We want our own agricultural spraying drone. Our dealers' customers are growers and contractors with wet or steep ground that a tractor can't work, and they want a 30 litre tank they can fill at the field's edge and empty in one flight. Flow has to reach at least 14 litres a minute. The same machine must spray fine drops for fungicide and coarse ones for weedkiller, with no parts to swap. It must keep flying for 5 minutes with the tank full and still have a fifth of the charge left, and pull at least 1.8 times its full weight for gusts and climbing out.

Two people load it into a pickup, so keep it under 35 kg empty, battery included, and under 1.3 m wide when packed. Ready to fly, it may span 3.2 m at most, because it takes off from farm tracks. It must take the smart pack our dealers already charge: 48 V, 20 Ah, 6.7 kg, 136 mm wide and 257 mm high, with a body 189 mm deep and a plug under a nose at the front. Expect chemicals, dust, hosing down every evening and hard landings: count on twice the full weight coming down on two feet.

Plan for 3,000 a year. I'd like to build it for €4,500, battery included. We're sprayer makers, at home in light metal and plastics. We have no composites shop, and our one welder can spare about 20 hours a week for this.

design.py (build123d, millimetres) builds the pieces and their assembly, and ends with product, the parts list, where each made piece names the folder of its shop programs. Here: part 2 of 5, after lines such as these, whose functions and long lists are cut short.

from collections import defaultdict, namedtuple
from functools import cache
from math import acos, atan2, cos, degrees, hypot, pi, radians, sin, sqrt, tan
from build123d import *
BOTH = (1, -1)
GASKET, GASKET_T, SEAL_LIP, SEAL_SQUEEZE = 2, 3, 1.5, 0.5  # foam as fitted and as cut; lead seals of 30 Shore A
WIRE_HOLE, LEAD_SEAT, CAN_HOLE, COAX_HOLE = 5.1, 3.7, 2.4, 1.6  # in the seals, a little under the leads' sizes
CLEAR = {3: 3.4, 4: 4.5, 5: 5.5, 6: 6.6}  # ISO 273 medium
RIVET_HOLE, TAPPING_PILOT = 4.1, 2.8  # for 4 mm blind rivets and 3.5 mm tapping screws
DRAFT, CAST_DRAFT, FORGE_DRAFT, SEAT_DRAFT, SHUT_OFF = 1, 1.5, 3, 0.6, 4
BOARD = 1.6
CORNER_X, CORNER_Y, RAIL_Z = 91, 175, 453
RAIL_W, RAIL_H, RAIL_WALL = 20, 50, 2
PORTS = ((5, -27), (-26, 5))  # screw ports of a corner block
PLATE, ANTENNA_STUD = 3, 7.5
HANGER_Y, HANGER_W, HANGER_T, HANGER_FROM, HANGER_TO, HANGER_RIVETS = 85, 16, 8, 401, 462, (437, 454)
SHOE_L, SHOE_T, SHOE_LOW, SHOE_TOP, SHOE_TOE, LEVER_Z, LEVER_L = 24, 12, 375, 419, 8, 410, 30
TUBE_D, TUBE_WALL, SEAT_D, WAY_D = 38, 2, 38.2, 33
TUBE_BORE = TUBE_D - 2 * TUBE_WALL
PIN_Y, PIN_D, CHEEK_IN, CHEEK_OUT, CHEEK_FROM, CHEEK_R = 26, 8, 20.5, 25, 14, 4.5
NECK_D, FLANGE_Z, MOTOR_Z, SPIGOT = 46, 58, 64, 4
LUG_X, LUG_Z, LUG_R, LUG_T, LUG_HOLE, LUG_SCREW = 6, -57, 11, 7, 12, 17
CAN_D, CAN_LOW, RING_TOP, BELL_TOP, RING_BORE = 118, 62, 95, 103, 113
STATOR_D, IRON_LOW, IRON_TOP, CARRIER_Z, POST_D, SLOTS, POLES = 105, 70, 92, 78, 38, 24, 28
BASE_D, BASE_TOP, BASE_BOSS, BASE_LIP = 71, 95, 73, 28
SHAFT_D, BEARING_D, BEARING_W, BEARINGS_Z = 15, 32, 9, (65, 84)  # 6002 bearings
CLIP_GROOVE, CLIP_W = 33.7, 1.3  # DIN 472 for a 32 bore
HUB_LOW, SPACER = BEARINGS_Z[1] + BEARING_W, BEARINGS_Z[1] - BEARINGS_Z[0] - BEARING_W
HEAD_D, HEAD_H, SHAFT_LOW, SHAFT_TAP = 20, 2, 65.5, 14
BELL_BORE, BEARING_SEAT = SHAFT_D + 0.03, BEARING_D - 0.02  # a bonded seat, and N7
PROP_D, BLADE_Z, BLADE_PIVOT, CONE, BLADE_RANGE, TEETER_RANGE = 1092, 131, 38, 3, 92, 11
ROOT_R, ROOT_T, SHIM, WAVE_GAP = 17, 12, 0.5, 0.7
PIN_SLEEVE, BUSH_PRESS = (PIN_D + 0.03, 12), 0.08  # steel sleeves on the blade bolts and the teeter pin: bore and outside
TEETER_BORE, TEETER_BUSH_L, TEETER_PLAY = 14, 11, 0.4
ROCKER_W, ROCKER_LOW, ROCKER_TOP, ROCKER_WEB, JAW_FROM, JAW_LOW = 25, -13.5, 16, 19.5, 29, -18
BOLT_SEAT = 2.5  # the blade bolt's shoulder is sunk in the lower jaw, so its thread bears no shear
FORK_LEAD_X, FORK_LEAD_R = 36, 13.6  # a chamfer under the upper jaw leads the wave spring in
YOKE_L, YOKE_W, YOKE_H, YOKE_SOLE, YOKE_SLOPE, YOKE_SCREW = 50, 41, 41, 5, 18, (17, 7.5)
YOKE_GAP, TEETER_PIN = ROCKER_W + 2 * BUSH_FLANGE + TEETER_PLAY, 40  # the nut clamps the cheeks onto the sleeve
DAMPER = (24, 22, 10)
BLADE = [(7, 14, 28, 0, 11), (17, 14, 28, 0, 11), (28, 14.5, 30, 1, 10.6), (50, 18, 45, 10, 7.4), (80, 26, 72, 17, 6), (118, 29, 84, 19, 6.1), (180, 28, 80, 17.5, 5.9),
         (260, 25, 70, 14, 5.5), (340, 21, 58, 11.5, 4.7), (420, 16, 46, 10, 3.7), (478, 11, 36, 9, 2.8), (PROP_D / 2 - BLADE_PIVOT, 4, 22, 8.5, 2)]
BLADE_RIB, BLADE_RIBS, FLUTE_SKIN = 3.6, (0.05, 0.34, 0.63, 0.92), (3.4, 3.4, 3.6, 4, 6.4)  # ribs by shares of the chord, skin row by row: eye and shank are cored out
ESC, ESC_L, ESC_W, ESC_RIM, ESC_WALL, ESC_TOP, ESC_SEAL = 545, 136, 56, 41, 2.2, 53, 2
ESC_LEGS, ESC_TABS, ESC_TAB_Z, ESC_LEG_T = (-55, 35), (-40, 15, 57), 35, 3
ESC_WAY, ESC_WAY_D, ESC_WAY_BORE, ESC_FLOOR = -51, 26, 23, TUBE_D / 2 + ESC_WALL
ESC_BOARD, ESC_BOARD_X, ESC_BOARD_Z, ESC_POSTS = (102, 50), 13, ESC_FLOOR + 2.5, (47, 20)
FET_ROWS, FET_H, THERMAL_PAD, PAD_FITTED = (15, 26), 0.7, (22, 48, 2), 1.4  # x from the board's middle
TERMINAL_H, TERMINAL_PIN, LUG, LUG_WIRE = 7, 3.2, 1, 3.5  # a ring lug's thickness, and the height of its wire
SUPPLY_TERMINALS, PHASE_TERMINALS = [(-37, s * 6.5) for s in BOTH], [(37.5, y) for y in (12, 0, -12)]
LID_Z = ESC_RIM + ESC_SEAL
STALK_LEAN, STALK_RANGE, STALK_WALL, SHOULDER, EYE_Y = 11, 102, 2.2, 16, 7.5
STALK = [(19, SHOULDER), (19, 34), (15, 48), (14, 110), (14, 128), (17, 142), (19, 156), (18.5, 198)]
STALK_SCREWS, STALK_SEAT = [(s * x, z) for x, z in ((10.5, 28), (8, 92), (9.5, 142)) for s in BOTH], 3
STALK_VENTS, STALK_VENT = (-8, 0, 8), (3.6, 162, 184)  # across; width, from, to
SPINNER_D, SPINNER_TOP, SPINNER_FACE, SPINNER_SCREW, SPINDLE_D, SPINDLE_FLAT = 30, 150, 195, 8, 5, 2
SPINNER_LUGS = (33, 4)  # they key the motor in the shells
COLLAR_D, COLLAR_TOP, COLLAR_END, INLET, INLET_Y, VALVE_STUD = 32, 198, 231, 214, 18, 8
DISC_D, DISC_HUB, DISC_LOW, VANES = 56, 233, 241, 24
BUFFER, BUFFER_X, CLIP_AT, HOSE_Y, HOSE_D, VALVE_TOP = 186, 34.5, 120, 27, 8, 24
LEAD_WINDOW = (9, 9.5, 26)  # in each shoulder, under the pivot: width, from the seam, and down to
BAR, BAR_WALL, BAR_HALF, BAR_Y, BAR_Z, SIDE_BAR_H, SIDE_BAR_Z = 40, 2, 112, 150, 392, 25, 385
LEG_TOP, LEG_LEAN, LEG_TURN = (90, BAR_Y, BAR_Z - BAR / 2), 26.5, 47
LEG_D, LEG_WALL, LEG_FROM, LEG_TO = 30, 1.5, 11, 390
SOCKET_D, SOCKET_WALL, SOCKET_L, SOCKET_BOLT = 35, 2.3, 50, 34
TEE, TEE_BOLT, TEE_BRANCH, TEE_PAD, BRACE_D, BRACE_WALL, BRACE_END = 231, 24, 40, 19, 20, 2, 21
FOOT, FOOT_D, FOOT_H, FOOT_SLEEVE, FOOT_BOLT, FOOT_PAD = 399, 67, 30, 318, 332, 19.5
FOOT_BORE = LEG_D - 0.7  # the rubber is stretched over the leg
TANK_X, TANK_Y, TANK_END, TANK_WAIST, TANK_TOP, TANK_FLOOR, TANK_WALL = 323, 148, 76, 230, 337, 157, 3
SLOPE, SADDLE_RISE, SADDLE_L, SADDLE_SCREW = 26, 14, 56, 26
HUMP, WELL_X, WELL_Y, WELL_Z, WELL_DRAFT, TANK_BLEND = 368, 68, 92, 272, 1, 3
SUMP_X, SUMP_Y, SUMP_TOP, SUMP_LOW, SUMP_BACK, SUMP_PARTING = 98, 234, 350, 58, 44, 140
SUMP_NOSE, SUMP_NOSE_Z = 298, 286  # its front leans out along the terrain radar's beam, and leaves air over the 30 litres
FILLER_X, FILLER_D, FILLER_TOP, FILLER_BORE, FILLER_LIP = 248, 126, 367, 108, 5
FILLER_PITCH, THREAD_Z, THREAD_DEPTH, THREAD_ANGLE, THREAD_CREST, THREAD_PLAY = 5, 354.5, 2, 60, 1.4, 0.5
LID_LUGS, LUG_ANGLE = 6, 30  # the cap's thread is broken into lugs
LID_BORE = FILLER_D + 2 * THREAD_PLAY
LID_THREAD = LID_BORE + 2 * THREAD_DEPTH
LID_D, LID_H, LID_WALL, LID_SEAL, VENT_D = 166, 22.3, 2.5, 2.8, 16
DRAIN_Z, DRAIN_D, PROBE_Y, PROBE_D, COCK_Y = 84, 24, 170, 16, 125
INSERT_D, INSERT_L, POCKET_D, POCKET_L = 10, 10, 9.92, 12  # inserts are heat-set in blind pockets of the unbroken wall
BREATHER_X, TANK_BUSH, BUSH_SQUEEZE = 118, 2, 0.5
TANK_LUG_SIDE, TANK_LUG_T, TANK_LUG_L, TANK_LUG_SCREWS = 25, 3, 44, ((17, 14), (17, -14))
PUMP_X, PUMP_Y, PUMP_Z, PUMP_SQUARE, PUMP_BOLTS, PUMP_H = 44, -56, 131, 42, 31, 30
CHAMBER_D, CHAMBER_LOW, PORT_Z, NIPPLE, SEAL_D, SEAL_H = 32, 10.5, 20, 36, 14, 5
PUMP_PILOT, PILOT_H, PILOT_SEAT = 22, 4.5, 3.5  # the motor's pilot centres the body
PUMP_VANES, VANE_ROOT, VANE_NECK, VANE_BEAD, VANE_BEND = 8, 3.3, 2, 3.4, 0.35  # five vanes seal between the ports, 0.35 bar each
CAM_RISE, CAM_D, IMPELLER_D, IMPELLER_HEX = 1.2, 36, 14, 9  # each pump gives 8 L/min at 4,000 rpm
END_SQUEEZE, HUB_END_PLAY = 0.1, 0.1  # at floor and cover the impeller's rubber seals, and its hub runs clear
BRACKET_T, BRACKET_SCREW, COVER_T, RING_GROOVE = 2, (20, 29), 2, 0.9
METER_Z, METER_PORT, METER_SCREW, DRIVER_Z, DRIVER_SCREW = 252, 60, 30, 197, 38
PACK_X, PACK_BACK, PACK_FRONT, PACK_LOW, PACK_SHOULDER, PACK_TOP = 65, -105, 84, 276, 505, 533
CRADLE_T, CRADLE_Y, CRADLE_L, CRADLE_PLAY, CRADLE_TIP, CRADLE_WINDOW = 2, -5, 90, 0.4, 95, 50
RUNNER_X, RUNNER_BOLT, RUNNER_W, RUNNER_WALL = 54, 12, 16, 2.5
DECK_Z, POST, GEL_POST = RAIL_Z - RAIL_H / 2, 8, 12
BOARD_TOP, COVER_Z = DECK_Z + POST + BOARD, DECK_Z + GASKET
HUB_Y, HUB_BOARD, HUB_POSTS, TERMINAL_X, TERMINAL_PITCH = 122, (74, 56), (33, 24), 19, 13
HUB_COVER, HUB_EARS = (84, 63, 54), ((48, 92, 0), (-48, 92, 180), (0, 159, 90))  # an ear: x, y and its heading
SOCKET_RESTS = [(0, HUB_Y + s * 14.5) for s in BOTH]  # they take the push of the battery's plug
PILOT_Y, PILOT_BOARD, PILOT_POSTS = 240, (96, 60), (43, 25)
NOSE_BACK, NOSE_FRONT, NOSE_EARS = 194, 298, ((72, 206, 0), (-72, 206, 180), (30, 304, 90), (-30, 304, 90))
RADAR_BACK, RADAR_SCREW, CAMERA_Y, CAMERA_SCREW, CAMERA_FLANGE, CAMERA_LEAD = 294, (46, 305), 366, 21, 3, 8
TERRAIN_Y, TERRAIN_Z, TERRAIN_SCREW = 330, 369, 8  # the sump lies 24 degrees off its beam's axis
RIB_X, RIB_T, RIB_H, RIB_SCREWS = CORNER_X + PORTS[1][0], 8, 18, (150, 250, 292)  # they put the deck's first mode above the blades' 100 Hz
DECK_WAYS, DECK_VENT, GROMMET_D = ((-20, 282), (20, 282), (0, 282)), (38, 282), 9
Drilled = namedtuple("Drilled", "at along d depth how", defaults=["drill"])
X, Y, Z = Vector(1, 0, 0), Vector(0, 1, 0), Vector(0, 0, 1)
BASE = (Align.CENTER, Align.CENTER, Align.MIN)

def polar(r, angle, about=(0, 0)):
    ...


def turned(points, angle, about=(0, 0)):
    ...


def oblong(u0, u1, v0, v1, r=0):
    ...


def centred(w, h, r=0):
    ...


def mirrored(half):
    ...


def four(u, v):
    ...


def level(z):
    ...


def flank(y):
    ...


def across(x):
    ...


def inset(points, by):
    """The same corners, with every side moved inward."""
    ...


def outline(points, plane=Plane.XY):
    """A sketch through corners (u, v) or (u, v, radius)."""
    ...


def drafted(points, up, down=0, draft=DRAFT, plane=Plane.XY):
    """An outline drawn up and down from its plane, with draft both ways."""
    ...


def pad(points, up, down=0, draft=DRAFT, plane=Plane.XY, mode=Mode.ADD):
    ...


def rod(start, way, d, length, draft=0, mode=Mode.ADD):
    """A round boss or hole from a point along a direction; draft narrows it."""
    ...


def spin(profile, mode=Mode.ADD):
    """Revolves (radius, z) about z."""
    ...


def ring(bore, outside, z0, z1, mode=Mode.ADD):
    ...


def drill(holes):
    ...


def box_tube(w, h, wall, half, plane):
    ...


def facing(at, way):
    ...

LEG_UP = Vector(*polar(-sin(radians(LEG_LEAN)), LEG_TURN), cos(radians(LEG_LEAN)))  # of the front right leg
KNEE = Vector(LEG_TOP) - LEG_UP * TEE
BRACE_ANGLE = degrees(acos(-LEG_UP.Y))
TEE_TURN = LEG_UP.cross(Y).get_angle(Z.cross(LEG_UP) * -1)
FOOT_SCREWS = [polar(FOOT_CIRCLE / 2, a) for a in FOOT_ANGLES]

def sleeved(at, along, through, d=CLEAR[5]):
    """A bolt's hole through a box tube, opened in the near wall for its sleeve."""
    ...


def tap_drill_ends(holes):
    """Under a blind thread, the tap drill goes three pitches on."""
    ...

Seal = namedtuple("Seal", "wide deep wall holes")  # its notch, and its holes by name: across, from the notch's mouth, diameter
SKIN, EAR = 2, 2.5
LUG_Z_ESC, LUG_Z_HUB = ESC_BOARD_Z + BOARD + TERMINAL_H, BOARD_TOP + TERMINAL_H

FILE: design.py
PHASE_SEAL = Seal(36, 11, ESC_WALL, {net: (y, ESC_RIM - LUG_Z_ESC - LUG_WIRE, WIRE_HOLE) for net, (_, y) in zip("UVW", PHASE_TERMINALS)})
ARM_HOLES = {(name, s): (s * k * TERMINAL_PITCH, z - COVER_Z, d) for s in BOTH
             for name, k, z, d in (("plus", 0.5, LUG_Z_HUB + LUG_WIRE, WIRE_HOLE), ("minus", 1.5, LUG_Z_HUB + LUG_WIRE, WIRE_HOLE), ("can", 1, BOARD_TOP + 1.8, CAN_HOLE))}
HUB_SEAL = Seal(49, 39, SKIN, ARM_HOLES | {"lead": (0, 33, LEAD_SEAT)})
NOSE_SEAL = Seal(44, 44, SKIN, {"lead": (-9, 24, LEAD_SEAT)} | {(sx, sy): (sx * x, z, COAX_HOLE) for sx in BOTH for sy, x, z in ((1, 8, 39), (-1, 16, 22))})
FLOOR_HOLES = {"plus": (-3.5, 3.8, WIRE_HOLE), "minus": (-3.5, -3.8, WIRE_HOLE), "can": (3.5, -7, CAN_HOLE), "atomizer": (4.5, 5.5, 4)}
FLOOR_SEAL_H = 4.5


def notch(seal, more=0):
    return mirrored([(seal.wide / 2 + more, 0), (seal.wide / 2 + more - seal.deep * tan(radians(3)), seal.deep + more, 3 + more)])


def notch_room(seal, plane):
    with BuildPart() as room:
        extrude(outline([(u, v or -1, *r) for u, v, *r in notch(seal)], plane), seal.wall, both=True)
    return room.part


def seal_holes(seal):
    return [Drilled((x, y, seal.wall / 2 + SEAL_LIP), -Z, d, seal.wall + 2 * SEAL_LIP) for x, y, d in seal.holes.values()]


def make_wall_seal(seal):
    """The wall's notch wedges into the groove between its lips."""
    with BuildPart() as rubber:
        extrude(outline(notch(seal, SEAL_SQUEEZE)), seal.wall / 2, both=True)
        for s in BOTH:
            extrude(outline(notch(seal, SEAL_LIP), level(s * seal.wall / 2)), s * SEAL_LIP)
        drill(seal_holes(seal))
    return rubber.part


def make_floor_seal(rear):
    """A stopper in the controller's floor."""
    with BuildPart() as rubber:
        r = ESC_WAY_BORE / 2 + SEAL_SQUEEZE
        spin([(0, -FLOOR_SEAL_H), (r - 1, -FLOOR_SEAL_H), (r, 1 - FLOOR_SEAL_H), (r, 0), (r + 0.5, 0), (r + 0.5, 1), (0, 1)])
        drill([Drilled((x, y, 1), -Z, d, FLOOR_SEAL_H + 1) for name, (x, y, d) in FLOOR_HOLES.items() if rear or name != "atomizer"])
    return rubber.part


def make_gasket(outside, inside):
    with BuildPart() as gasket:
        extrude(outline(outside), GASKET_T)
        extrude(outline(inside), GASKET_T, mode=Mode.SUBTRACT)
    return gasket.part


# Speed controller

def esc_flank(z):
    """Half the tray's width at a height."""
    return ESC_W / 2 - (ESC_RIM - z) * tan(radians(SEAT_DRAFT))


def esc_room():
    with BuildPart() as room:
        pad(centred(ESC_L - 2 * ESC_WALL, ESC_W - 2 * ESC_WALL, 4), 0, ESC_RIM - TUBE_D / 2 - ESC_WALL, SEAT_DRAFT, level(ESC_RIM))
        fillet(room.edges().group_by(Axis.Z)[0], 0.8)
    return room.part


TRAY_HOLES = [Drilled((x, s * ESC_W / 2, ESC_TAB_Z), Y * -s, CLEAR[3], 3) for x in ESC_TABS for s in BOTH]
PHASE_SEAL_AT = Plane(((ESC_L - ESC_WALL) / 2, 0, ESC_RIM), x_dir=Y, z_dir=(-1, 0, tan(radians(SEAT_DRAFT))))
TRAY_POSTS = [(ESC_BOARD_X + x, y, ESC_BOARD_Z) for x, y in four(*ESC_POSTS)]
TRAY_PILOTS = [Drilled(at, -Z, 2.3, 8.6) for at in TRAY_POSTS]


def make_controller_tray():
    """A box whose skirts straddle the tube; the board stands on four posts, with a rib under its transistors."""
    floor = TUBE_D / 2
    skirt = [(-65, floor + 1), (-64, -18, 3), (-51, -18), (-49.5, -29, 1), (-45.5, -29, 1), (-43, -12), (-36, 8, 6), (20, 8, 6), (26, -18, 3),
             (46, -18), (41, -18.5), (43, -38, 2), (50, -38, 2), (63, -18, 4), (65, floor + 1)]
    with BuildPart() as tray:
        pad(centred(ESC_L, ESC_W, 6), 0, ESC_RIM - floor, SEAT_DRAFT, level(ESC_RIM))
        fillet(tray.edges().group_by(Axis.Z)[0], 2.5)
        for s in BOTH:
            with BuildPart(mode=Mode.ADD):
                half = [(ESC_LEG_T / 2 - 0.42, -40), (ESC_LEG_T / 2 + 0.2, floor, 1.2), (ESC_LEG_T / 2 + 1.6, floor), (ESC_LEG_T / 2 + 1.6, floor + 1)]
                extrude(outline(turned(mirrored(half), 0, (s * (floor + ESC_LEG_T / 2), 0)), Plane.YZ), 70, both=True)
                extrude(outline([p for p in skirt if p != (46, -18)], Plane.XZ), 30, both=True, mode=Mode.INTERSECT)
        add([esc_room(), notch_room(PHASE_SEAL, PHASE_SEAL_AT)], mode=Mode.SUBTRACT)
        for x, y, z in TRAY_POSTS:
            rod((x, y, floor + 1), Z, 6.5, z - floor - 1, DRAFT)
            rod((x, y, floor + 1), -Z, 6.2, 6.5, DRAFT)
        pad(turned(centred(1.6, 44), 0, (ESC_BOARD_X + sum(FET_ROWS) / 2, 0)), ESC_BOARD_Z - ESC_FLOOR, plane=level(ESC_FLOOR))
        rod((ESC_WAY, 0, floor), -Z, ESC_WAY_D - 0.4, 9, DRAFT)  # a collar keeps the wires off the edge of the tube's hole
        rod((ESC_WAY - 20, 0, 0), X, TUBE_BORE - 1, 40, mode=Mode.SUBTRACT)
        rod((ESC_WAY, 0, floor + 3), -Z, ESC_WAY_BORE, 14, DRAFT, Mode.SUBTRACT)
        drill(TRAY_HOLES + TRAY_LEG_HOLES + TRAY_PILOTS)
    return tray.part


TRAY_LEG_HOLES = [Drilled((x, s * (TUBE_D / 2 + ESC_LEG_T + 0.5), 0), Y * -s, RIVET_HOLE + 0.2, ESC_LEG_T + 1) for x in ESC_LEGS for s in BOTH]
TAB_Y = ESC_W / 2 - ESC_WALL - 0.05


@cache
def cast_esc_lid():
    """The heat sink; z = 0 is its sealing face, and a rib reaches down to each row of transistors."""
    with BuildPart() as lid:
        pad(centred(ESC_L, ESC_W, 6), 2.5, draft=CAST_DRAFT)
        fin = loft([outline(oblong(-48, 40, -1.4, 1.4), level(2.5)), outline(oblong(-46, 37, -0.8, 0.8), level(ESC_TOP - LID_Z))], mode=Mode.PRIVATE)
        with GridLocations(1, 8, 1, 7):
            add(fin)
        add([drafted(oblong(x - 5, x + 5, s * (TAB_Y - 5.2), s * TAB_Y, 1), 0, LID_Z - ESC_TAB_Z + 4, CAST_DRAFT) for x in ESC_TABS for s in BOTH])
        for x in FET_ROWS:
            pad(turned(centred(7, THERMAL_PAD[1], 1), 0, (ESC_BOARD_X + x, 0)), 0, LID_Z - ESC_BOARD_Z - BOARD - FET_H - PAD_FITTED, CAST_DRAFT)
    return lid.part


LID_HOLES = [Drilled((x, s * TAB_Y, ESC_TAB_Z - LID_Z), Y * -s, 3, 5.5, "tap") for x in ESC_TABS for s in BOTH]


def make_controller_lid():
    with BuildPart() as lid:
        add(cast_esc_lid())
        drill(LID_HOLES)
    return lid.part


ESC_GASKET = (centred(ESC_L + 1, ESC_W + 1, 6.5), centred(ESC_L - 2 * ESC_WALL, ESC_W - 2 * ESC_WALL, 4))
SOCKET_PINS, SOCKET_DATA = [(x, y, 5.2) for x, y in four(5, 6)], [(s * 3, 0, 1) for s in BOTH]


def make_board(size, posts, pins=()):
    with BuildPart() as board:
        extrude(outline(centred(*size, 2)), BOARD)
        drill([Drilled((x, y, 0), Z, d, BOARD) for x, y, d in (*((*post, 3.2) for post in four(*posts)), *pins)])
    return board.part


# Motor and propeller: z from the arm's axis

STOCK = 0.6  # on die-cast faces that are turned


@cache
def cast_motor_base():
    with BuildPart() as base:
        spin([(BEARING_D / 2 - 0.3, MOTOR_Z - SPIGOT), (TUBE_D / 2 + 0.4, MOTOR_Z - SPIGOT), (TUBE_D / 2 + STOCK, MOTOR_Z - 2 * STOCK),
              (TUBE_D / 2 + 2 * STOCK, MOTOR_Z - STOCK), (BASE_D / 2, MOTOR_Z - STOCK),
              (BASE_D / 2, MOTOR_Z + 2.3), (BASE_D / 2 - 0.2, MOTOR_Z + 3.5), (21.5, MOTOR_Z + 3.5, 1.5), (21, CARRIER_Z + STOCK), (POST_D / 2 + 0.7, CARRIER_Z + STOCK), (POST_D / 2 + 0.3, BASE_TOP),
              (BASE_LIP / 2, BASE_TOP), (BASE_LIP / 2 + 0.2, HUB_LOW - STOCK), (BEARING_D / 2 - 1.1, HUB_LOW - STOCK)])
        for x, y in FOOT_SCREWS:
            rod((x, y, MOTOR_Z + 3), Z, 10.4, BASE_BOSS - MOTOR_Z - 3, 2)
    return base.part


BASE_HOLES = [Drilled((x, y, MOTOR_Z), Z, 6, BASE_BOSS - MOTOR_Z, "tap") for x, y in FOOT_SCREWS]


def make_motor_base():
    with BuildPart() as base:
        add(cast_motor_base())
        ring(TUBE_D, BASE_D + 2, MOTOR_Z - SPIGOT, MOTOR_Z, Mode.SUBTRACT)
        ring(POST_D, BASE_D, CARRIER_Z, BASE_TOP, Mode.SUBTRACT)
        ring(0, BEARING_SEAT, MOTOR_Z - SPIGOT, HUB_LOW, Mode.SUBTRACT)
        chamfer(base.edges().group_by(Axis.Z)[0], 0.5)
        chamfer(base.edges().group_by(Axis.Z)[-1].sort_by(SortBy.LENGTH)[-1], 0.5)
        ring(0, CLIP_GROOVE, BEARINGS_Z[0] - CLIP_W, BEARINGS_Z[0], Mode.SUBTRACT)
        drill(BASE_HOLES)
    return base.part


BELL_SPIGOT, VENTS = 2.5, 8


def bell_vents():
    with BuildPart() as vents:
        vent = drafted([(31, -7, 3), (49, -13, 4), (49, 13, 4), (31, 7, 3)], 10, draft=3, plane=level(RING_TOP))
        with PolarLocations(0, VENTS, 180 / VENTS):
            add(vent)
    return vents.part


@cache
def cast_bell():
    with BuildPart() as bell:
        spin([(SHAFT_D / 2 - 0.3, HUB_LOW - STOCK), (10, HUB_LOW - STOCK), (10.5, BELL_TOP - 7, 0.8), (24, BELL_TOP - 7), (27, BELL_TOP - 3.5, 1.5), (53, BELL_TOP - 4.5, 1.5),
              (53.6, RING_TOP - BELL_SPIGOT), (RING_BORE / 2 + 0.4, RING_TOP - BELL_SPIGOT), (RING_BORE / 2 + STOCK, RING_TOP - STOCK), (CAN_D / 2, RING_TOP - STOCK),
              (CAN_D / 2, RING_TOP + 2), (CAN_D / 2 - 0.2, BELL_TOP - 1.5, 1.5), (29, BELL_TOP), (SHAFT_D / 2 - 0.8, BELL_TOP)])
        add(bell_vents(), mode=Mode.SUBTRACT)
    return bell.part


BELL_HOLES = [Drilled((x, y, BELL_TOP), -Z, 5, 7, "tap") for x, y in four(*YOKE_SCREW)]
BOND = 0.06  # play of a bonded seat


def make_motor_bell():
    with BuildPart() as bell:
        add(cast_bell())
        ring(0, 24, HUB_LOW - 1, HUB_LOW, Mode.SUBTRACT)
        ring(RING_BORE - BOND, CAN_D + 2, RING_TOP - BELL_SPIGOT, RING_TOP, Mode.SUBTRACT)
        ring(0, BELL_BORE, HUB_LOW, BELL_TOP, Mode.SUBTRACT)
        drill(BELL_HOLES)
    return bell.part


def make_sleeve(bore, outside, length):
    with BuildPart() as sleeve:
        ring(bore, outside, 0, length)
        chamfer(sleeve.edges().group_by(Axis.Z)[-1], 0.3)
    return sleeve.part


SHAFT = [(SHAFT_D / 2 - 0.5, SHAFT_LOW), (SHAFT_D / 2, SHAFT_LOW + 1), (SHAFT_D / 2, BELL_TOP), (HEAD_D / 2 - 0.05, BELL_TOP), (HEAD_D / 2 - 0.05, BELL_TOP + HEAD_H)]
SHAFT_HOLE = [Drilled((0, 0, SHAFT_LOW), Z, 6, SHAFT_TAP, "blind tap")]


def make_motor_shaft():
    with BuildPart() as shaft:
        spin([(0, SHAFT_LOW), *SHAFT, (0, BELL_TOP + HEAD_H)])
        drill(SHAFT_HOLE)
        tap_drill_ends(SHAFT_HOLE)
    return shaft.part


YOKE = mirrored([(YOKE_W / 2, 0, 0.5), (YOKE_W / 2, YOKE_H, 3), (YOKE_GAP / 2, YOKE_H, 1), (YOKE_GAP / 2, YOKE_SOLE, 0.5)])
YOKE_HOLES = [Drilled((0, 0, 0), Z, HEAD_D, YOKE_SOLE, "ream"), *(Drilled((x, y, 0), Z, CLEAR[5], YOKE_SOLE) for x, y in four(*YOKE_SCREW)),
              Drilled((0, YOKE_W / 2, BLADE_Z - BELL_TOP), -Y, PIN_D, YOKE_W, "ream")]


def make_hub_yoke():
    with BuildPart() as yoke:
        extrude(outline(YOKE, Plane.YZ), YOKE_L / 2, both=True)
        extrude(outline(mirrored([(YOKE_L / 2, 0), (YOKE_L / 2 - YOKE_H * tan(radians(YOKE_SLOPE)), YOKE_H)]), Plane.XZ), YOKE_W, both=True, mode=Mode.INTERSECT)
        drill(YOKE_HOLES)
    return yoke.part


SLOT_LOW, SLOT_TOP = -ROOT_T / 2 - SHIM, ROOT_T / 2 + SHIM + WAVE_GAP
BLADE_BOLT = ROCKER_TOP - SLOT_LOW + BOLT_SEAT
ROCKER_HOLE = [Drilled((0, ROCKER_W / 2, 0), -Y, TEETER_BORE, ROCKER_W, "ream")]
BLADE_BUSH = (PIN_SLEEVE[0], PIN_SLEEVE[1] + BUSH_PRESS, SLOT_TOP - SLOT_LOW - 0.1)


def make_hub_rocker():
    with BuildPart() as rocker:
        with BuildSketch(level(JAW_LOW)):
            SlotCenterToCenter(2 * BLADE_PIVOT, ROCKER_W)
        extrude(amount=ROCKER_TOP - JAW_LOW)
        extrude(outline(centred(2 * JAW_FROM, 2 * ROCKER_W), level(JAW_LOW)), ROCKER_LOW - JAW_LOW, mode=Mode.SUBTRACT)
        for s in BOTH:
            extrude(outline(oblong(s * ROCKER_WEB, s * 60, -20, 20), level(SLOT_LOW)), SLOT_TOP - SLOT_LOW, mode=Mode.SUBTRACT)
            lead = [(FORK_LEAD_R - 1, SLOT_TOP - 1), (FORK_LEAD_R + 3, SLOT_TOP - 1), (FORK_LEAD_R + 3, SLOT_TOP + 3)]
            revolve(outline([(-s * r, z) for r, z in lead], across(s * FORK_LEAD_X)), Axis((s * FORK_LEAD_X, 0, 0), Z), 180, mode=Mode.SUBTRACT)
            rod((s * BLADE_PIVOT, 0, ROCKER_TOP), -Z, PIN_D, BLADE_BOLT, mode=Mode.SUBTRACT)
            rod((s * BLADE_PIVOT, 0, 0), -Z, 6, 20, mode=Mode.SUBTRACT)
        drill(ROCKER_HOLE)
    return rocker.part


def aerofoil(row, share, side):
    """A point of a blade section: share of the chord from the leading edge; side 1 on top, -1 beneath, 0 on the camber line."""
    x, lead, chord, pitch, thick = row
    blend = min(pitch / 6, 1)  # the shank is an ellipse
    t = min(max(share, 0), 1)
    naca = 5 * (0.2969 * sqrt(t) - 0.126 * t - 0.3516 * t**2 + 0.2843 * t**3 - 0.1036 * t**4)
    half = thick * (blend * naca + (1 - blend) * sqrt(t * (1 - t))) + 0.45 * t
    (y, z), = turned([(lead - share * chord, blend * 0.12 * chord * t * (1 - t) + side * half)], pitch)
    return Vector(x, y, z + max(x - BLADE[1][0], 0) * tan(radians(CONE)))


def handed(part, turning):
    """turning: 1 anticlockwise from above."""
    return part if turning > 0 else part.mirror(Plane.XZ)


def blade_flute(ribs):
    """A pocket in the shank's underside between two ribs; it runs out where the blade begins to lift."""
    sections = []
    for row, skin in zip(BLADE, FLUTE_SKIN):
        a, b = (aerofoil(row, share + s * BLADE_RIB / 2 / row[2], 1) for share, s in zip(ribs, BOTH))
        sections.append(outline([(a.Y, a.Z - skin, 1.2), (b.Y, b.Z - skin, 1.2), (b.Y - 0.6, -24), (a.Y + 0.6, -24)], across(row[0])))
    with BuildPart() as flute:
        loft(sections, ruled=True)
        rod((0, 0, ROOT_T / 2), -Z, 2 * ROOT_R + 0.6, 31, DRAFT, Mode.SUBTRACT)
        if ribs == BLADE_RIBS[1:3]:  # these two ribs carry the pull into the eye
            fillet(flute.faces().filter_by(GeomType.CONE).edges().sort_by(SortBy.LENGTH)[-2:], 1)
    return flute.part


def eye_pocket():
    """A groove round the bush, from below: the shank's skin and its two middle ribs run on across it."""
    with BuildPart() as pocket:
        with BuildSketch(level(ROOT_T / 2 - BLADE_RIB)) as groove:
            Circle(ROOT_R - BLADE_RIB + 0.4)
            Circle(PIN_SLEEVE[1] / 2 + BLADE_RIB + 0.2, mode=Mode.SUBTRACT)
            with Locations(*[(ROOT_R / 2, aerofoil(BLADE[0], share, 0).Y) for share in BLADE_RIBS[1:3]]):
                Rectangle(ROOT_R, BLADE_RIB, mode=Mode.SUBTRACT)
            fillet([v for v in groove.vertices() if abs(v.Y) > 1], 1.5)
        extrude(amount=-ROOT_T, taper=-DRAFT)
        fillet(pocket.edges().group_by(Axis.Z)[-1], 1.2)
    return pocket.part


def make_blade(turning):
    """One shot. The pivot is the z axis; its eye bears 4.2 kN at 3,000 rpm, and the coning lets this pull balance the lift's moment."""
    shares = [(1 - cos(pi * k / 9)) / 2 for k in range(10)]
    sections = []
    for row in BLADE:
        with BuildLine() as section:
            Spline(*[aerofoil(row, t, 1) for t in shares[:0:-1]], *[aerofoil(row, t, -1) for t in shares])
            Line(aerofoil(row, 1, -1), aerofoil(row, 1, 1))
        sections.append(Face(section.wire()))
    with BuildPart() as blade:
        loft(sections)
        spin([(0, -ROOT_T / 2), (ROOT_R - 0.1, -ROOT_T / 2), (ROOT_R, 0), (ROOT_R - 0.1, ROOT_T / 2), (0, ROOT_T / 2)])
        add(eye_pocket(), mode=Mode.SUBTRACT)
        extrude(outline([(-ROOT_R - 1, 0), (0.42 - ROOT_R, -ROOT_T), (0.3 - ROOT_R, 0), (0.42 - ROOT_R, ROOT_T)], Plane.XZ), 5, both=True, mode=Mode.SUBTRACT)  # a flat for the gate
        add([blade_flute(ribs) for ribs in zip(BLADE_RIBS, BLADE_RIBS[1:])], mode=Mode.SUBTRACT)
        Hole(PIN_SLEEVE[1] / 2)
    return handed(blade.part, turning)


def make_hub_damper():
    with BuildPart() as damper:
        extrude(outline(centred(*DAMPER[:2], 3)), DAMPER[2])
    return damper.part


# Atomizer: the pivot is the y axis, and the stalk hangs along -z

SPINNER_KEY, EYE = centred(*SPINNER_LUGS), mirrored([(16.5, -SHOULDER - 2), (17.5, 17, 16)])


def stalk_room():
    inner = [(r - STALK_WALL, -s) for r, s in STALK]
    with BuildPart() as room:
        spin([(0, -SHOULDER - STALK_WALL - 0.1), (inner[0][0], -SHOULDER - STALK_WALL - 1.4), *inner[1:6], (15.3, 2.2 - SPINNER_TOP), (11, 2 - SPINNER_TOP), (11, 0.1 - SPINNER_TOP),
              (SPINNER_D / 2, -SPINNER_TOP), (SPINNER_D / 2, -SPINNER_TOP - 6), (16.6, -SPINNER_TOP - 9), (16.3, 9 - SPINNER_FACE), (SPINNER_D / 2, 6 - SPINNER_FACE),
              (SPINNER_D / 2, -SPINNER_FACE), (13, -SPINNER_FACE - 0.1), (13, -COLLAR_TOP - 1), (0, -COLLAR_TOP - 14)])
        extrude(outline(SPINNER_KEY, level(-SPINNER_TOP)), -8)
    return room.part


def stalk_vents(side=1):
    """They let the downwash reach the sealed motor."""
    wide, top, low = STALK_VENT
    return [drafted(oblong(x - wide / 2, x + wide / 2, -low, -top, 1), 10 * (side < 0), 10 * (side > 0), SHUT_OFF, flank(side * 11)) for x in STALK_VENTS]


def lead_window():
    """The lead passes over the pivot's head, so that folding needs no slack."""
    wide, inner, low = LEAD_WINDOW
    return drafted(oblong(-wide / 2, wide / 2, -low, 4 - SHOULDER, 2), 0, 12, -SHUT_OFF, flank(inner))


def make_stalk_shell(side):
    """side 1 takes the screws' heads, side -1 their threads."""
    with BuildPart() as shell:
        spin([(0, -SHOULDER), (STALK[0][0], -SHOULDER - 0.3), *[(r, -s, 12) for r, s in STALK[1:-1]], (STALK[-1][0], 0.3 - COLLAR_TOP), (0, -COLLAR_TOP)])
        add(stalk_room(), mode=Mode.SUBTRACT)
        pad(oblong(-BUFFER_X, -17, -BUFFER - 7, -BUFFER + 7, 3), 3.5, 3.5, DRAFT, Plane.XZ)  # rests on the tube when folded
        split(bisect_by=Plane.XZ, keep=Keep.BOTTOM)
        for x, z in STALK_SCREWS:
            with BuildPart(mode=Mode.ADD):
                rod((x, 0, -z), Y, 8, 20, -DRAFT)
                spin([(0, -SHOULDER), *[(r - 1, -s) for r, s in STALK], (0, -COLLAR_TOP)], Mode.INTERSECT)
            rod((x, STALK_SEAT if side > 0 else 9, -z), Y, 5.8, 20, -DRAFT, Mode.SUBTRACT)
            rod((x, 0, -z), Y, 3.2 if side > 0 else 2.3, 7.5, mode=Mode.SUBTRACT)
        pad(EYE, 0, EYE_Y - LUG_T / 2, plane=flank(LUG_T / 2))
        for s in BOTH:
            loft([outline(oblong(s * 10.5, s * 13, -SHOULDER - 2, 8), flank(EYE_Y)), outline(oblong(s * 10.7, s * 12.7, -SHOULDER - 1.8, -12), flank(13))])
        rod((0, LUG_T / 2, 0), -Y, LUG_HOLE - 0.2, LUG_T / 2 - 0.4, DRAFT)
        rod((0, 0, 0), Y, 6.3, EYE_Y, -DRAFT, Mode.SUBTRACT)
        add([lead_window(), *stalk_vents()], mode=Mode.SUBTRACT)
        if side < 0:
            mirror(about=Plane.XZ, mode=Mode.REPLACE)
    return shell.part


def collar_room():
    with BuildPart() as room:
        spin([(4.6, -COLLAR_TOP), (11.2, -COLLAR_TOP), (11.4, -COLLAR_TOP - 2.4), (COLLAR_D / 2 - 2.8, -COLLAR_TOP - 2.4), (COLLAR_D / 2 - 2.2, -COLLAR_END), (4.1, -COLLAR_END)])
        rod((0, 0, -SPINNER_FACE), -Z, 6.4, COLLAR_END - SPINNER_FACE, SEAT_DRAFT)
    return room.part


COLLAR_PILOT = [Drilled((0, INLET_Y + 0.2, -INLET), -Y, 6.6, VALVE_STUD + 0.5)]

@cache
def mould_feed_collar():
    """The liquid falls between its wall and the tube that shields the spindle, and takes away the heat of the motor's face."""
    with BuildPart() as collar:
        spin([(0, -SPINNER_FACE), (12.7, -SPINNER_FACE), (12.8, -COLLAR_TOP), (COLLAR_D / 2 - 0.6, -COLLAR_TOP), (COLLAR_D / 2, -COLLAR_END), (0, -COLLAR_END)])
        pad(oblong(-6.5, 6.5, 10, INLET_Y + 0.15, 1), COLLAR_END - INLET + 7, draft=SEAT_DRAFT, plane=level(-COLLAR_END))
        add(collar_room(), mode=Mode.SUBTRACT)
        pad(oblong(-6, 6, INLET_Y - VALVE_STUD, 15, 1), 0, INLET - COLLAR_TOP + 6, SEAT_DRAFT, level(-COLLAR_TOP))
        pad(oblong(-4, 4, 11.5, 14, 0.8), 0, INLET - SPINNER_FACE - 6, SEAT_DRAFT, level(-SPINNER_FACE), Mode.SUBTRACT)
        drill(COLLAR_PILOT)
    return collar.part


COLLAR_INLET = [Drilled((0, INLET_Y + 0.1, -INLET), -Y, 8, VALVE_STUD + 0.1, "tap")]
COLLAR_HOLES = [Drilled((s * SPINNER_SCREW, 0, -SPINNER_FACE), -Z, CLEAR[3], COLLAR_TOP - SPINNER_FACE) for s in BOTH]


def make_feed_collar():
    with BuildPart() as collar:
        add(mould_feed_collar())
        drill(COLLAR_INLET + COLLAR_HOLES)
    return collar.part


def flatted(d, flat, plane):
    with BuildSketch(plane) as sketch:
        Circle(d / 2)
        with Locations((flat + d / 2, 0)):
            Rectangle(d, d, mode=Mode.SUBTRACT)
    return sketch.sketch


def make_atomizer_disc():
    with BuildPart() as disc:
        spin([(0, -DISC_LOW), (DISC_D / 2, -DISC_LOW), (DISC_D / 2, 2 - DISC_LOW), (5.4, 2 - DISC_LOW, 1.5), (5, -DISC_HUB), (0, -DISC_HUB)])
        vane = drafted(oblong(15, DISC_D / 2 - 0.5, -0.6, 0.6), 4, draft=1.5, plane=level(2 - DISC_LOW))
        with PolarLocations(0, VANES):
            add(vane)
        extrude(flatted(SPINDLE_D + 0.1, SPINDLE_FLAT + 0.05, level(-DISC_LOW)), 10, mode=Mode.SUBTRACT)
    return disc.part


# Lower frame and legs

CROSS_BAR_HOLES = [hole for x, z in four(RUNNER_X, RUNNER_BOLT) for hole in sleeved((x, BAR / 2, z), -Y, BAR)]


def make_cross_bar(rear):
    with BuildPart() as bar:
        box_tube(BAR, BAR, BAR_WALL, BAR_HALF, Plane.YZ)
        if rear:
            drill(CROSS_BAR_HOLES)
    return bar.part


SIDE_BAR_HOLES = [hole for s in BOTH for hole in sleeved((RAIL_W / 2, s * HANGER_Y, 0), -X, RAIL_W)]


def make_side_bar():
    with BuildPart() as bar:
        box_tube(RAIL_W, SIDE_BAR_H, BAR_WALL, BAR_Y - BAR / 2, Plane.XZ)
        drill(SIDE_BAR_HOLES)
    return bar.part


SOCKET_HOLE = [Drilled((0, SOCKET_D / 2, -SOCKET_BOLT), -Y, CLEAR[5], SOCKET_D)]


def make_leg_socket():
    """z runs up the leg, and x outward."""
    with BuildPart() as socket:
        ring(SOCKET_D - 2 * SOCKET_WALL, SOCKET_D, -SOCKET_L, SOCKET_D)
        split(bisect_by=Plane.XY.rotated((0, LEG_LEAN, 0)), keep=Keep.BOTTOM)
        drill(SOCKET_HOLE)
    return socket.part


def leg_holes(hand):
    tee = Vector(*polar(1, 90 + hand * TEE_TURN), 0)
    return [Drilled((0, LEG_D / 2, -SOCKET_BOLT), -Y, CLEAR[5], LEG_D), Drilled((0, LEG_D / 2, -FOOT_BOLT), -Y, CLEAR[4], LEG_D),
            *(Drilled(tee * (LEG_D / 2) + Z * (s * TEE_BOLT - TEE), -tee, CLEAR[4], LEG_D) for s in BOTH)]


def make_leg(hand):
    with BuildPart() as leg:
        ring(LEG_D - 2 * LEG_WALL, LEG_D, -LEG_TO, -LEG_FROM)
        drill(leg_holes(hand))
    return leg.part


BRANCH = Vector(*polar(1, BRACE_ANGLE), 0)
TEE_BOLTS = [(X * TEE_BOLT, TEE_PAD), (X * -TEE_BOLT, TEE_PAD), (BRANCH * TEE_BRANCH, TEE_PAD - 5)]


def tee_room():
    with BuildPart() as room:
        rod((-40, 0, 0), X, LEG_D, 80)
        rod(BRANCH * 5, BRANCH, BRACE_D, 55)
    return room.part


def make_tee_half(side):
    """x runs up the leg; the halves part at z = 0."""
    with BuildPart() as tee:
        revolve(outline(mirrored([(36, 0), (36, LEG_D / 2 + 2.2), (26, LEG_D / 2 + 3.2)])), Axis.X)
        revolve(outline(turned([(0, 0), (0, BRACE_D / 2 + 4), (52, BRACE_D / 2 + 2.4), (53, 0)], BRACE_ANGLE)), Axis((0, 0, 0), BRANCH))
        pad(centred(71, 140), TEE_PAD, mode=Mode.INTERSECT)
        for at, high in TEE_BOLTS:
            rod(at, Z, 12, high, 2)
            rod(at, Z, CLEAR[4], high, mode=Mode.SUBTRACT)
        add(tee_room(), mode=Mode.SUBTRACT)
        if side < 0:
            mirror(about=Plane.XY, mode=Mode.REPLACE)
    return tee.part


BRACE_HALF = KNEE.Y - BRACE_END
BRACE_ROLL = Vector(LEG_UP.X, 0, LEG_UP.Z).get_angle(Z)
BRACE_HOLES = [*(Drilled((BRACE_D / 2, s * (KNEE.Y - TEE_BRANCH), 0), -X, CLEAR[4], BRACE_D) for s in BOTH),
               Drilled(Z.rotate(Axis.Y, BRACE_ROLL - SLOPE) * (-BRACE_D / 2), Z.rotate(Axis.Y, BRACE_ROLL - SLOPE), TAPPING_PILOT, BRACE_WALL + 0.5)]


def make_brace():
    with BuildPart() as brace:
        with BuildSketch(Plane.XZ):
            Circle(BRACE_D / 2)
            Circle(BRACE_D / 2 - BRACE_WALL, mode=Mode.SUBTRACT)
        extrude(amount=BRACE_HALF, both=True)
        drill(BRACE_HOLES)
    return brace.part


def make_foot():
    """z runs up the leg from the middle of the sole's puck."""
    with BuildPart() as foot:
        with Locations(Rot(0, LEG_LEAN, 0)):
            Cylinder(FOOT_D / 2, FOOT_H)
        fillet(foot.edges().filter_by(GeomType.CIRCLE), 13)
        spin([(0, 0), (19.5, 0), (18.5, FOOT - FOOT_SLEEVE - 3), (17, FOOT - FOOT_SLEEVE), (0, FOOT - FOOT_SLEEVE)])
        for s in BOTH:
            rod((0, 0, FOOT - FOOT_BOLT), Y * s, 14, FOOT_PAD, 2)
        rod((0, 0, FOOT - LEG_TO), Z, FOOT_BORE, 100, mode=Mode.SUBTRACT)
        rod((0, -FOOT_PAD, FOOT - FOOT_BOLT), Y, CLEAR[4], 2 * FOOT_PAD, mode=Mode.SUBTRACT)
    return foot.part


# Tank and pumps

def hanger_place(sx, sy, z=LEVER_Z):
    return Pos(sx * (CORNER_X + RAIL_W / 2), sy * HANGER_Y, z) * Rot(0, 0, 90 - 90 * sx)


def tank_lug_place(sx, sy):
    return hanger_place(sx, sy, HUMP + 1)


TANK_HUNG = [tank_lug_place(sx, sy) * Pos(x, y, 0) for sx, sy in four(1, 1) for x, y in TANK_LUG_SCREWS]
PROBE_AT, BREATHER_AT, COCK_AT = Pos(0, PROBE_Y, SUMP_TOP), Pos(BREATHER_X, 0, HUMP), facing((0, COCK_Y, SUMP_LOW), -Z)
SADDLE_AT = Pos(KNEE.X, 0, KNEE.Z) * Rot(0, -SLOPE, 0)
INSERTS = [*(Rot(0, 0, turn) * SADDLE_AT * facing((s * SADDLE_SCREW, 0, SADDLE_RISE), -Z) for turn in (0, 180) for s in BOTH),
              *(facing((x, PUMP_Y + y, TANK_FLOOR), -Z) for x, y in four(PUMP_X + BRACKET_T - BRACKET_SCREW[0], BRACKET_SCREW[1])),
              *(facing((s * x, -TANK_Y, z), -Y) for x, z in ((METER_SCREW, METER_Z), (DRIVER_SCREW, DRIVER_Z)) for s in BOTH),
              *(at * Pos(0, 0, -1) for at in TANK_HUNG)]
TANK_HOLES = [Drilled((0, SUMP_BACK, DRAIN_Z), Y, DRAIN_D + 2 * TANK_BUSH, TANK_WALL + 1),
              *(Drilled(at.position, -Plane(at).z_dir, PROBE_D + 2 * TANK_BUSH, TANK_WALL + 1) for at in (PROBE_AT, BREATHER_AT, COCK_AT))]


def faceted(plan, front, radius, wall, side=None):
    """What a plan and a front view have in common, with rounded edges."""
    with BuildPart() as body:
        extrude(outline(inset(mirrored(plan), wall)), 500)
        extrude(outline(inset(mirrored(front), wall), Plane.XZ), 300, both=True, mode=Mode.INTERSECT)
        if side:
            extrude(outline(inset(side, wall), Plane.YZ), 300, both=True, mode=Mode.INTERSECT)
        fillet(body.edges(), radius - wall)
    return body.part


def filler_thread(crest, start, end, inward=False):
    """A trapezoid helix that ends at the radius crest, between two angles; it passes z = 0 at +x."""
    deep = THREAD_DEPTH + THREAD_PLAY
    half = [(crest + deep if inward else crest - deep, THREAD_CREST / 2 + deep * tan(radians(THREAD_ANGLE / 2))), (crest, THREAD_CREST / 2)]
    with BuildPart() as ridge:
        with BuildLine() as path:
            Helix(FILLER_PITCH, FILLER_PITCH * (end - start) / 360, crest)
        sweep(outline(half + [(r, -z) for r, z in half[::-1]], Plane.XZ), path.line, is_frenet=True)
    return Pos(0, 0, FILLER_PITCH * start / 360) * Rot(0, 0, start) * ridge.part


def insert_pocket(wall):
    """The room of an insert, or the boss that the wall makes over it."""
    r = POCKET_D / 2 + wall
    foot = [(r + wall + 1.5, 0.5), (r, -wall - 1)] if wall else [(r, 0.5)]
    return make_round([(0, 0.5), *foot, (r, -POCKET_L - wall, 2.5 + wall), (0, -POCKET_L - wall)])


@cache
def tank_body(wall=0):
    """Two wings with sloping floors, a hump under the frame, the sump in front, and a well for the battery."""
    touch = (SADDLE_AT * Pos(0, 0, SADDLE_RISE)).position
    rise = tan(radians(SLOPE))
    wings = [(touch.X - (touch.Z - TANK_FLOOR) / rise, TANK_FLOOR), (TANK_X, touch.Z + (TANK_X - touch.X) * rise), (TANK_X, TANK_TOP)]
    with BuildPart() as body:
        add(faceted([(TANK_WAIST, -TANK_Y), (TANK_X + 10, -TANK_END), (TANK_X + 10, TANK_END), (TANK_WAIST, TANK_Y)], wings, 14, wall))
        add(faceted([(SUMP_X + 20, 0), (SUMP_X + 20, SUMP_NOSE + 20)], [(30, SUMP_LOW), (SUMP_X, 108), (SUMP_X, 270), (SUMP_X - 28, SUMP_TOP)], 12, wall,
                    [(SUMP_BACK, 30), (SUMP_PARTING, 30), (SUMP_Y, 140), (SUMP_NOSE, SUMP_NOSE_Z), (SUMP_NOSE, 400), (SUMP_BACK, 400)]))
        fillet(body.edges(Select.NEW), TANK_BLEND + wall)
        add(faceted([(190, -126), (190, 126)], [(174, 300), (144, HUMP)], 14, wall))
        fillet(body.edges(Select.NEW), TANK_BLEND + wall)
        mouth = (WELL_Y + 200) * tan(radians(WELL_DRAFT))
        add(faceted([(WELL_X + mouth, -200), (WELL_X, WELL_Y)], [(WELL_X + 20, 200), (WELL_X + 20, 420)], 8, -wall,
                    [(-210, WELL_Z - mouth), (WELL_Y + 10, WELL_Z), (WELL_Y + 10, 430), (-210, 430)]), mode=Mode.SUBTRACT)
        fillet(body.edges(Select.NEW), 2 * TANK_BLEND - wall)
        with Locations(*[(s * FILLER_X, 0, 0) for s in BOTH]):
            add(make_round([(0, TANK_TOP - 20), (FILLER_D / 2 - wall, TANK_TOP - 20), (FILLER_D / 2 - wall, FILLER_TOP - wall, FILLER_LIP - wall), (0, FILLER_TOP - wall)]))
        fillet(body.edges(Select.NEW), TANK_BLEND + wall)
        if not wall:
            ridge = filler_thread(FILLER_D / 2 + THREAD_DEPTH, -10, 370)
            with Locations(*[(s * FILLER_X, 0, THREAD_Z) for s in BOTH]):
                add(ridge)
        pocket = insert_pocket(wall)
        with Locations(*INSERTS):
            add(pocket, mode=Mode.SUBTRACT)
    return body.part


def make_tank():
    with BuildPart() as tank:
        add(tank_body())
        add(tank_body(TANK_WALL), mode=Mode.SUBTRACT)
        for s in BOTH:
            rod((s * FILLER_X, 0, FILLER_TOP), -Z, FILLER_BORE, TANK_WALL + 1, mode=Mode.SUBTRACT)
        drill(TANK_HOLES)
    return tank.part


LID_RIM = FILLER_TOP + LID_SEAL + LID_WALL - LID_H
LID_LUG_Z = THREAD_Z - LID_RIM - (FILLER_PITCH + THREAD_PLAY) / 2


def lug_windows():
    """A slot in the cap's roof over each lug, outside the seal."""
    inner, outer, lean = LID_BORE / 2 - 0.3, LID_THREAD / 2 + 0.4, LID_H * tan(radians(4))
    half = outer * sin(radians(LUG_ANGLE / 2)) + 0.5
    with BuildPart() as window:
        spin([(inner, 0), (outer, 0), (outer + 0.3, LID_H), (inner - lean, LID_H)])
        extrude(outline(mirrored([(half, 0), (half + lean, LID_H)]), Plane.YZ), LID_D, dir=X, mode=Mode.INTERSECT)
    return [Pos(0, 0, LID_LUG_Z + FILLER_PITCH * k / LID_LUGS) * Rot(0, 0, 360 * k / LID_LUGS) * window.part for k in range(LID_LUGS)]


def make_filler_cap():
    """z = 0 is its lower rim."""
    roof, skirt = LID_H - LID_WALL, LID_THREAD / 2
    with BuildPart() as cap:
        spin([(VENT_D / 2, LID_H), (LID_D / 2 - 2.5, LID_H, 3), (LID_D / 2 - 2, 0), (LID_D / 2 - 4.2, 0), (LID_D / 2 - 4.8, roof, 1), (skirt + 2.7, roof, 0.6),
              (skirt + 2.4, 0), (skirt + 0.2, 0), (skirt, roof), (VENT_D / 2, roof)])
        grip = drafted(oblong(LID_D / 2 - 3.5, LID_D / 2, -1.5, 1.5, 0.8), LID_H - 3)
        with PolarLocations(0, 24):
            add(grip)
        add(lug_windows(), mode=Mode.SUBTRACT)
        for angle in range(0, 360, 360 // LID_LUGS):
            add(Pos(0, 0, LID_LUG_Z) * filler_thread(LID_BORE / 2, angle - LUG_ANGLE / 2, angle + LUG_ANGLE / 2, inward=True))
    return cap.part


CAP_GASKET = (FILLER_BORE, LID_THREAD + 0.6, 4)


def make_washer(bore, outside, thick):
    with BuildPart() as washer:
        Cylinder(outside / 2, thick, align=BASE)
        Hole(bore / 2)
    return washer.part


SADDLE_BORE, SADDLE_T = BRACE_D + 0.4, 3
TANK_SADDLE = mirrored([(13, -13, 9), (13, SADDLE_RISE - 1 - SADDLE_T, 2), (34, SADDLE_RISE - 1 - SADDLE_T, 1), (34, SADDLE_RISE - 1, 1)])
SADDLE_HOLES = [Drilled((0, 0, -13), Z, CLEAR[4], 4), *(Drilled((s * SADDLE_SCREW, 0, SADDLE_RISE - 1), -Z, CLEAR[6], SADDLE_T) for s in BOTH)]


def make_tank_saddle():
    with BuildPart() as saddle:
        extrude(outline(TANK_SADDLE, Plane.XZ), SADDLE_L / 2, both=True)
        rod((0, -SADDLE_L / 2, 0), Y, SADDLE_BORE, SADDLE_L, mode=Mode.SUBTRACT)
        drill(SADDLE_HOLES)
    return saddle.part


TANK_LUG = [(0, 0, 0.5), (TANK_LUG_SIDE, 0, 0.5), (TANK_LUG_SIDE, TANK_LUG_T, 1), (TANK_LUG_T, TANK_LUG_T, 2), (TANK_LUG_T, TANK_LUG_SIDE, 1), (0, TANK_LUG_SIDE, 0.5)]
TANK_LUG_HOLES = [Drilled((0, 0, SIDE_BAR_Z - HUMP - 1), X, CLEAR[5], TANK_LUG_T), *(Drilled((x, y, 0), Z, CLEAR[6], TANK_LUG_T) for x, y in TANK_LUG_SCREWS)]


def make_tank_lug():
    with BuildPart() as lug:
        extrude(outline(TANK_LUG, Plane.XZ), TANK_LUG_L / 2, both=True)
        drill(TANK_LUG_HOLES)
    return lug.part


def pump_port(along):
    with BuildPart() as port:
        rod(along * NIPPLE + Z * PORT_Z, -along, 6, NIPPLE - 13.5, SEAT_DRAFT)
    return port.part


def pump_chamber():
    """A cam bends the vanes between the two ports."""
    with BuildPart() as chamber:
        rod((0, 0, CHAMBER_LOW), Z, CHAMBER_D, PUMP_H, -SEAT_DRAFT)
        rod((*polar((CHAMBER_D - CAM_D) / 2 - CAM_RISE, 45), CHAMBER_LOW), Z, CAM_D, PUMP_H, -SEAT_DRAFT, Mode.INTERSECT)
    return chamber.part


def make_pump_body():
    bolts = four(PUMP_BOLTS / 2, PUMP_BOLTS / 2)
    with BuildPart() as pump:
        for way, high in ((Z, PUMP_H - PORT_Z), (-Z, PORT_Z)):
            rod((0, 0, PORT_Z), way, PUMP_SQUARE - 1.4, high, DRAFT)
            for x, y in bolts:
                rod((x, y, PORT_Z), way, 8.4, high, DRAFT)
        for way, plane in ((Axis((0, 0, PORT_Z), X), 0), (Axis((0, 0, PORT_Z), Y), 90)):
            revolve(outline(turned([(12, 0), (12, 4.2), (NIPPLE - 5.5, 4.2), (NIPPLE - 5, 4.8), (NIPPLE, 4.1), (NIPPLE, 0)], plane), level(PORT_Z)), way)
        add(pump_chamber(), mode=Mode.SUBTRACT)
        with Locations((0, 0, PUMP_H - RING_GROOVE)):  # groove for a 35 x 1.2 O-ring
            add(make_washer(35, 38.2, RING_GROOVE + 0.2), mode=Mode.SUBTRACT)
        spin([(13.2, 0), (13.4, PILOT_SEAT + SEAL_H), (17.2, PILOT_SEAT + SEAL_H), (17.4, 0)], Mode.SUBTRACT)
        spin([(9.1, PILOT_SEAT), (9.3, PILOT_SEAT + SEAL_H), (10.8, PILOT_SEAT + SEAL_H), (PUMP_PILOT / 2 + 0.05, PILOT_SEAT)], Mode.SUBTRACT)
        rod((0, 0, 0), Z, PUMP_PILOT + 0.1, PILOT_SEAT, mode=Mode.SUBTRACT)
        for angle in (0, 90):  # what passes the seal drains away in front of the motor
            pad(turned(oblong(9, PUMP_SQUARE / 2 + 1, -1.5, 1.5), angle), PILOT_SEAT, draft=3, mode=Mode.SUBTRACT)
        rod((0, 0, PILOT_SEAT), Z, SEAL_D, SEAL_H, mode=Mode.SUBTRACT)
        Hole(3)
        for x, y in bolts:
            for s in BOTH:
                rod((x, y, PORT_Z), Z * s, CLEAR[3], PORT_Z, -SEAT_DRAFT, Mode.SUBTRACT)
        add([pump_port(X), pump_port(Y)], mode=Mode.SUBTRACT)
    return pump.part


IMPELLER_H, IMPELLER_HUB_H = PUMP_H - CHAMBER_LOW + 2 * END_SQUEEZE, PUMP_H - CHAMBER_LOW - 2 * HUB_END_PLAY
IMPELLER_LOW = -END_SQUEEZE - HUB_END_PLAY


def make_impeller():
    """Tapered vanes with a sealing bead, drawn as moulded: in the pump, wall and cam bend them over"""
    tip = CHAMBER_D / 2 + VANE_BEND - VANE_BEAD / 2
    with BuildPart() as impeller:
        with BuildSketch(level(IMPELLER_LOW)) as section:
            Circle(IMPELLER_D / 2)
            with PolarLocations(0, PUMP_VANES, 180 / PUMP_VANES):
                Polygon((IMPELLER_D / 2 - 1, -VANE_ROOT / 2), (tip, -VANE_NECK / 2), (tip, VANE_NECK / 2), (IMPELLER_D / 2 - 1, VANE_ROOT / 2), align=None)
            fillet([corner for corner in section.vertices() if corner.Y and abs(hypot(corner.X, corner.Y) - IMPELLER_D / 2) < 0.01], 1.2)
            with PolarLocations(tip, PUMP_VANES, 180 / PUMP_VANES):
                Circle(VANE_BEAD / 2)
            RegularPolygon(IMPELLER_HEX / 2, 6, major_radius=False, mode=Mode.SUBTRACT)
        extrude(amount=IMPELLER_H)
    return impeller.part


def impeller_bore():
    return flatted(SPINDLE_D + 0.1, SPINDLE_FLAT + 0.05, Plane.XY)


def make_impeller_hub():
    with BuildPart() as hub:
        with BuildSketch():
            RegularPolygon(IMPELLER_HEX / 2, 6, major_radius=False)
        extrude(amount=IMPELLER_HUB_H)
        extrude(impeller_bore(), IMPELLER_HUB_H, mode=Mode.SUBTRACT)
    return hub.part


PUMP_COVER = centred(PUMP_SQUARE, PUMP_SQUARE, 5)


def make_pump_cover():
    with BuildPart() as cover:
        extrude(outline(PUMP_COVER), COVER_T)
        with GridLocations(PUMP_BOLTS, PUMP_BOLTS, 2, 2):
            Hole(CLEAR[3] / 2)
    return cover.part


def angle_section(long, high, t):
    """A sheet bent square: its outer faces are u = 0 and v = 0."""
    return [(0, 0, 2 * t), (long, 0), (long, t), (t, t, t), (t, high), (0, high)]


BRACKET_DROP, BRACKET_W, BRACKET_LIP = TANK_FLOOR - 1 - PUMP_Z, 74, 30
BRACKET_L = BRACKET_DROP + PUMP_SQUARE / 2
BRACKET_HOLES = [(BRACKET_DROP, 0, PUMP_PILOT + 0.5), *((BRACKET_DROP + x, y, CLEAR[3]) for x, y in four(PUMP_BOLTS / 2, PUMP_BOLTS / 2))]
BRACKET_WEB = [(8, -BRACKET_W / 2, 3), (BRACKET_L, -PUMP_SQUARE / 2, 4), (BRACKET_L, PUMP_SQUARE / 2, 4), (8, BRACKET_W / 2, 3)]


def make_pump_bracket():
    with BuildPart() as bracket:
        extrude(outline(angle_section(BRACKET_L, BRACKET_LIP, BRACKET_T), Plane.XZ), BRACKET_W / 2, both=True)
        extrude(outline([(0, -BRACKET_W / 2), *BRACKET_WEB, (0, BRACKET_W / 2)]), BRACKET_LIP, mode=Mode.INTERSECT)
        for x, y, d in BRACKET_HOLES:
            rod((x, y, 0), Z, d, BRACKET_T, mode=Mode.SUBTRACT)
        for s in BOTH:
            rod((0, s * BRACKET_SCREW[1], BRACKET_SCREW[0]), X, CLEAR[6], BRACKET_T, mode=Mode.SUBTRACT)
    return bracket.part


# Battery bracket, deck and covers

CRADLE_LOW, CRADLE_X = PACK_LOW - CRADLE_T, PACK_X + CRADLE_PLAY + CRADLE_T
CRADLE_H = SIDE_BAR_Z - SIDE_BAR_H / 2 - CRADLE_LOW


def make_battery_bracket():
    """A stirrup under the pack, welded under both side bars; it lies in the tank's well"""
    t = CRADLE_T
    outside = [(CRADLE_TIP, CRADLE_H - t), (CRADLE_X, CRADLE_H - t, t), (CRADLE_X, 0, 2 * t)]
    inside = [(-CRADLE_TIP, CRADLE_H), (t - CRADLE_X, CRADLE_H, 2 * t), (t - CRADLE_X, t, t)]
    with BuildPart() as bracket:
        extrude(outline(mirrored(outside) + mirrored(inside), Plane.XZ), CRADLE_L / 2, both=True)
        drill([Drilled((0, 0, 0), Z, CRADLE_WINDOW, t), Drilled((-CRADLE_X, 0, CRADLE_H / 2), X, CRADLE_WINDOW, 2 * CRADLE_X)])
    return bracket.part


RUNNER_REACH, RUNNER_SEAT = PACK_BACK - CRADLE_PLAY + BAR_Y - BAR / 2, RUNNER_W / 2 - 1
RUNNER = mirrored([(23, 0, 3.5), (23, 11, 8), (10, RUNNER_REACH, 8)])
RUNNER_HOLES = [Drilled((s * RUNNER_BOLT, 0, RUNNER_SEAT), Y, CLEAR[5], RUNNER_WALL + 0.5) for s in BOTH]


def make_battery_runner():
    """On the rear bar; it leads the pack's back into the well, and holds its own nuts"""
    with BuildPart() as room:
        pad(inset(RUNNER, RUNNER_WALL), RUNNER_W - RUNNER_WALL, draft=SEAT_DRAFT)
        fillet(room.edges().group_by(Axis.Z)[-1], 0.8)
    with BuildPart() as runner:
        pad(RUNNER, RUNNER_W, draft=SEAT_DRAFT)
        fillet(runner.edges().group_by(Axis.Z)[-1], 2)
        add(room.part, mode=Mode.SUBTRACT)
        drill(RUNNER_HOLES)
    return runner.part


DECK = mirrored([(66, 88, 4), (66, 130, 6), (104, 136, 4), (104, 160, 4), (77, 192, 6), (77, 216, 6), (70, 312, 8)])
DECK_BOLTS = [(s * (CORNER_X + u), CORNER_Y + v) for s in BOTH for u, v in PORTS]
RADAR_SCREWS = [(s * RADAR_SCREW[0], RADAR_SCREW[1]) for s in BOTH]
DECK_CUT = [*((x, y, CLEAR[4]) for x, y in DECK_BOLTS + RADAR_SCREWS + [(s * RIB_X, y) for s in BOTH for y in RIB_SCREWS]), *((x, y, GROMMET_D) for x, y in (*DECK_WAYS, DECK_VENT))]
DECK_TAPS = [Drilled((x, y, PLATE), -Z, 3, PLATE, "tap") for x, y, *_ in (*HUB_EARS, *NOSE_EARS, *SOCKET_RESTS,
             *((x, HUB_Y + y) for x, y in four(*HUB_POSTS)), *((x, PILOT_Y + y) for x, y in four(*PILOT_POSTS)))]


def make_deck():
    with BuildPart() as deck:
        extrude(outline(DECK), PLATE)
        drill([Drilled((x, y, 0), Z, d, PLATE) for x, y, d in DECK_CUT] + DECK_TAPS)
    return deck.part


RIB_DROP, RIB_TAIL = DECK_Z - PLATE - TERRAIN_Z, 11
RIB = [(143, 0), (143, -RIB_TAIL, 2), (171, -RIB_TAIL, 1), (173, -RIB_H, 1), (205, -RIB_H, 20), (286, -12, 8), (TERRAIN_Y - 16, -RIB_DROP - 6, 4), (TERRAIN_Y + 14, -RIB_DROP - 6, 4),
       (TERRAIN_Y + 14, 6 - RIB_DROP, 4), (TERRAIN_Y - 9, 6 - RIB_DROP, 4), (300, 0)]
RIB_EYES = [(TERRAIN_Y + s * TERRAIN_SCREW, -RIB_DROP, CLEAR[4]) for s in BOTH]
RIB_HOLES = [Drilled((CORNER_Y + PORTS[1][1], 0, RIB_T / 2), -Y, CLEAR[4], RIB_H), Drilled((RIB_SCREWS[0], 0, RIB_T / 2), -Y, 4, RIB_TAIL, "tap"),
             *(Drilled((y, 0, RIB_T / 2), -Y, 4, 10, "blind tap") for y in RIB_SCREWS[1:]),
             *(Drilled((x, y, RIB_T), -Z, d, RIB_T) for x, y, d in RIB_EYES)]


def make_deck_rib():
    """x runs forward and y up; its arm carries the terrain radar"""
    with BuildPart() as rib:
        extrude(outline(RIB), RIB_T)
        drill(RIB_HOLES)
        tap_drill_ends(RIB_HOLES)
    return rib.part
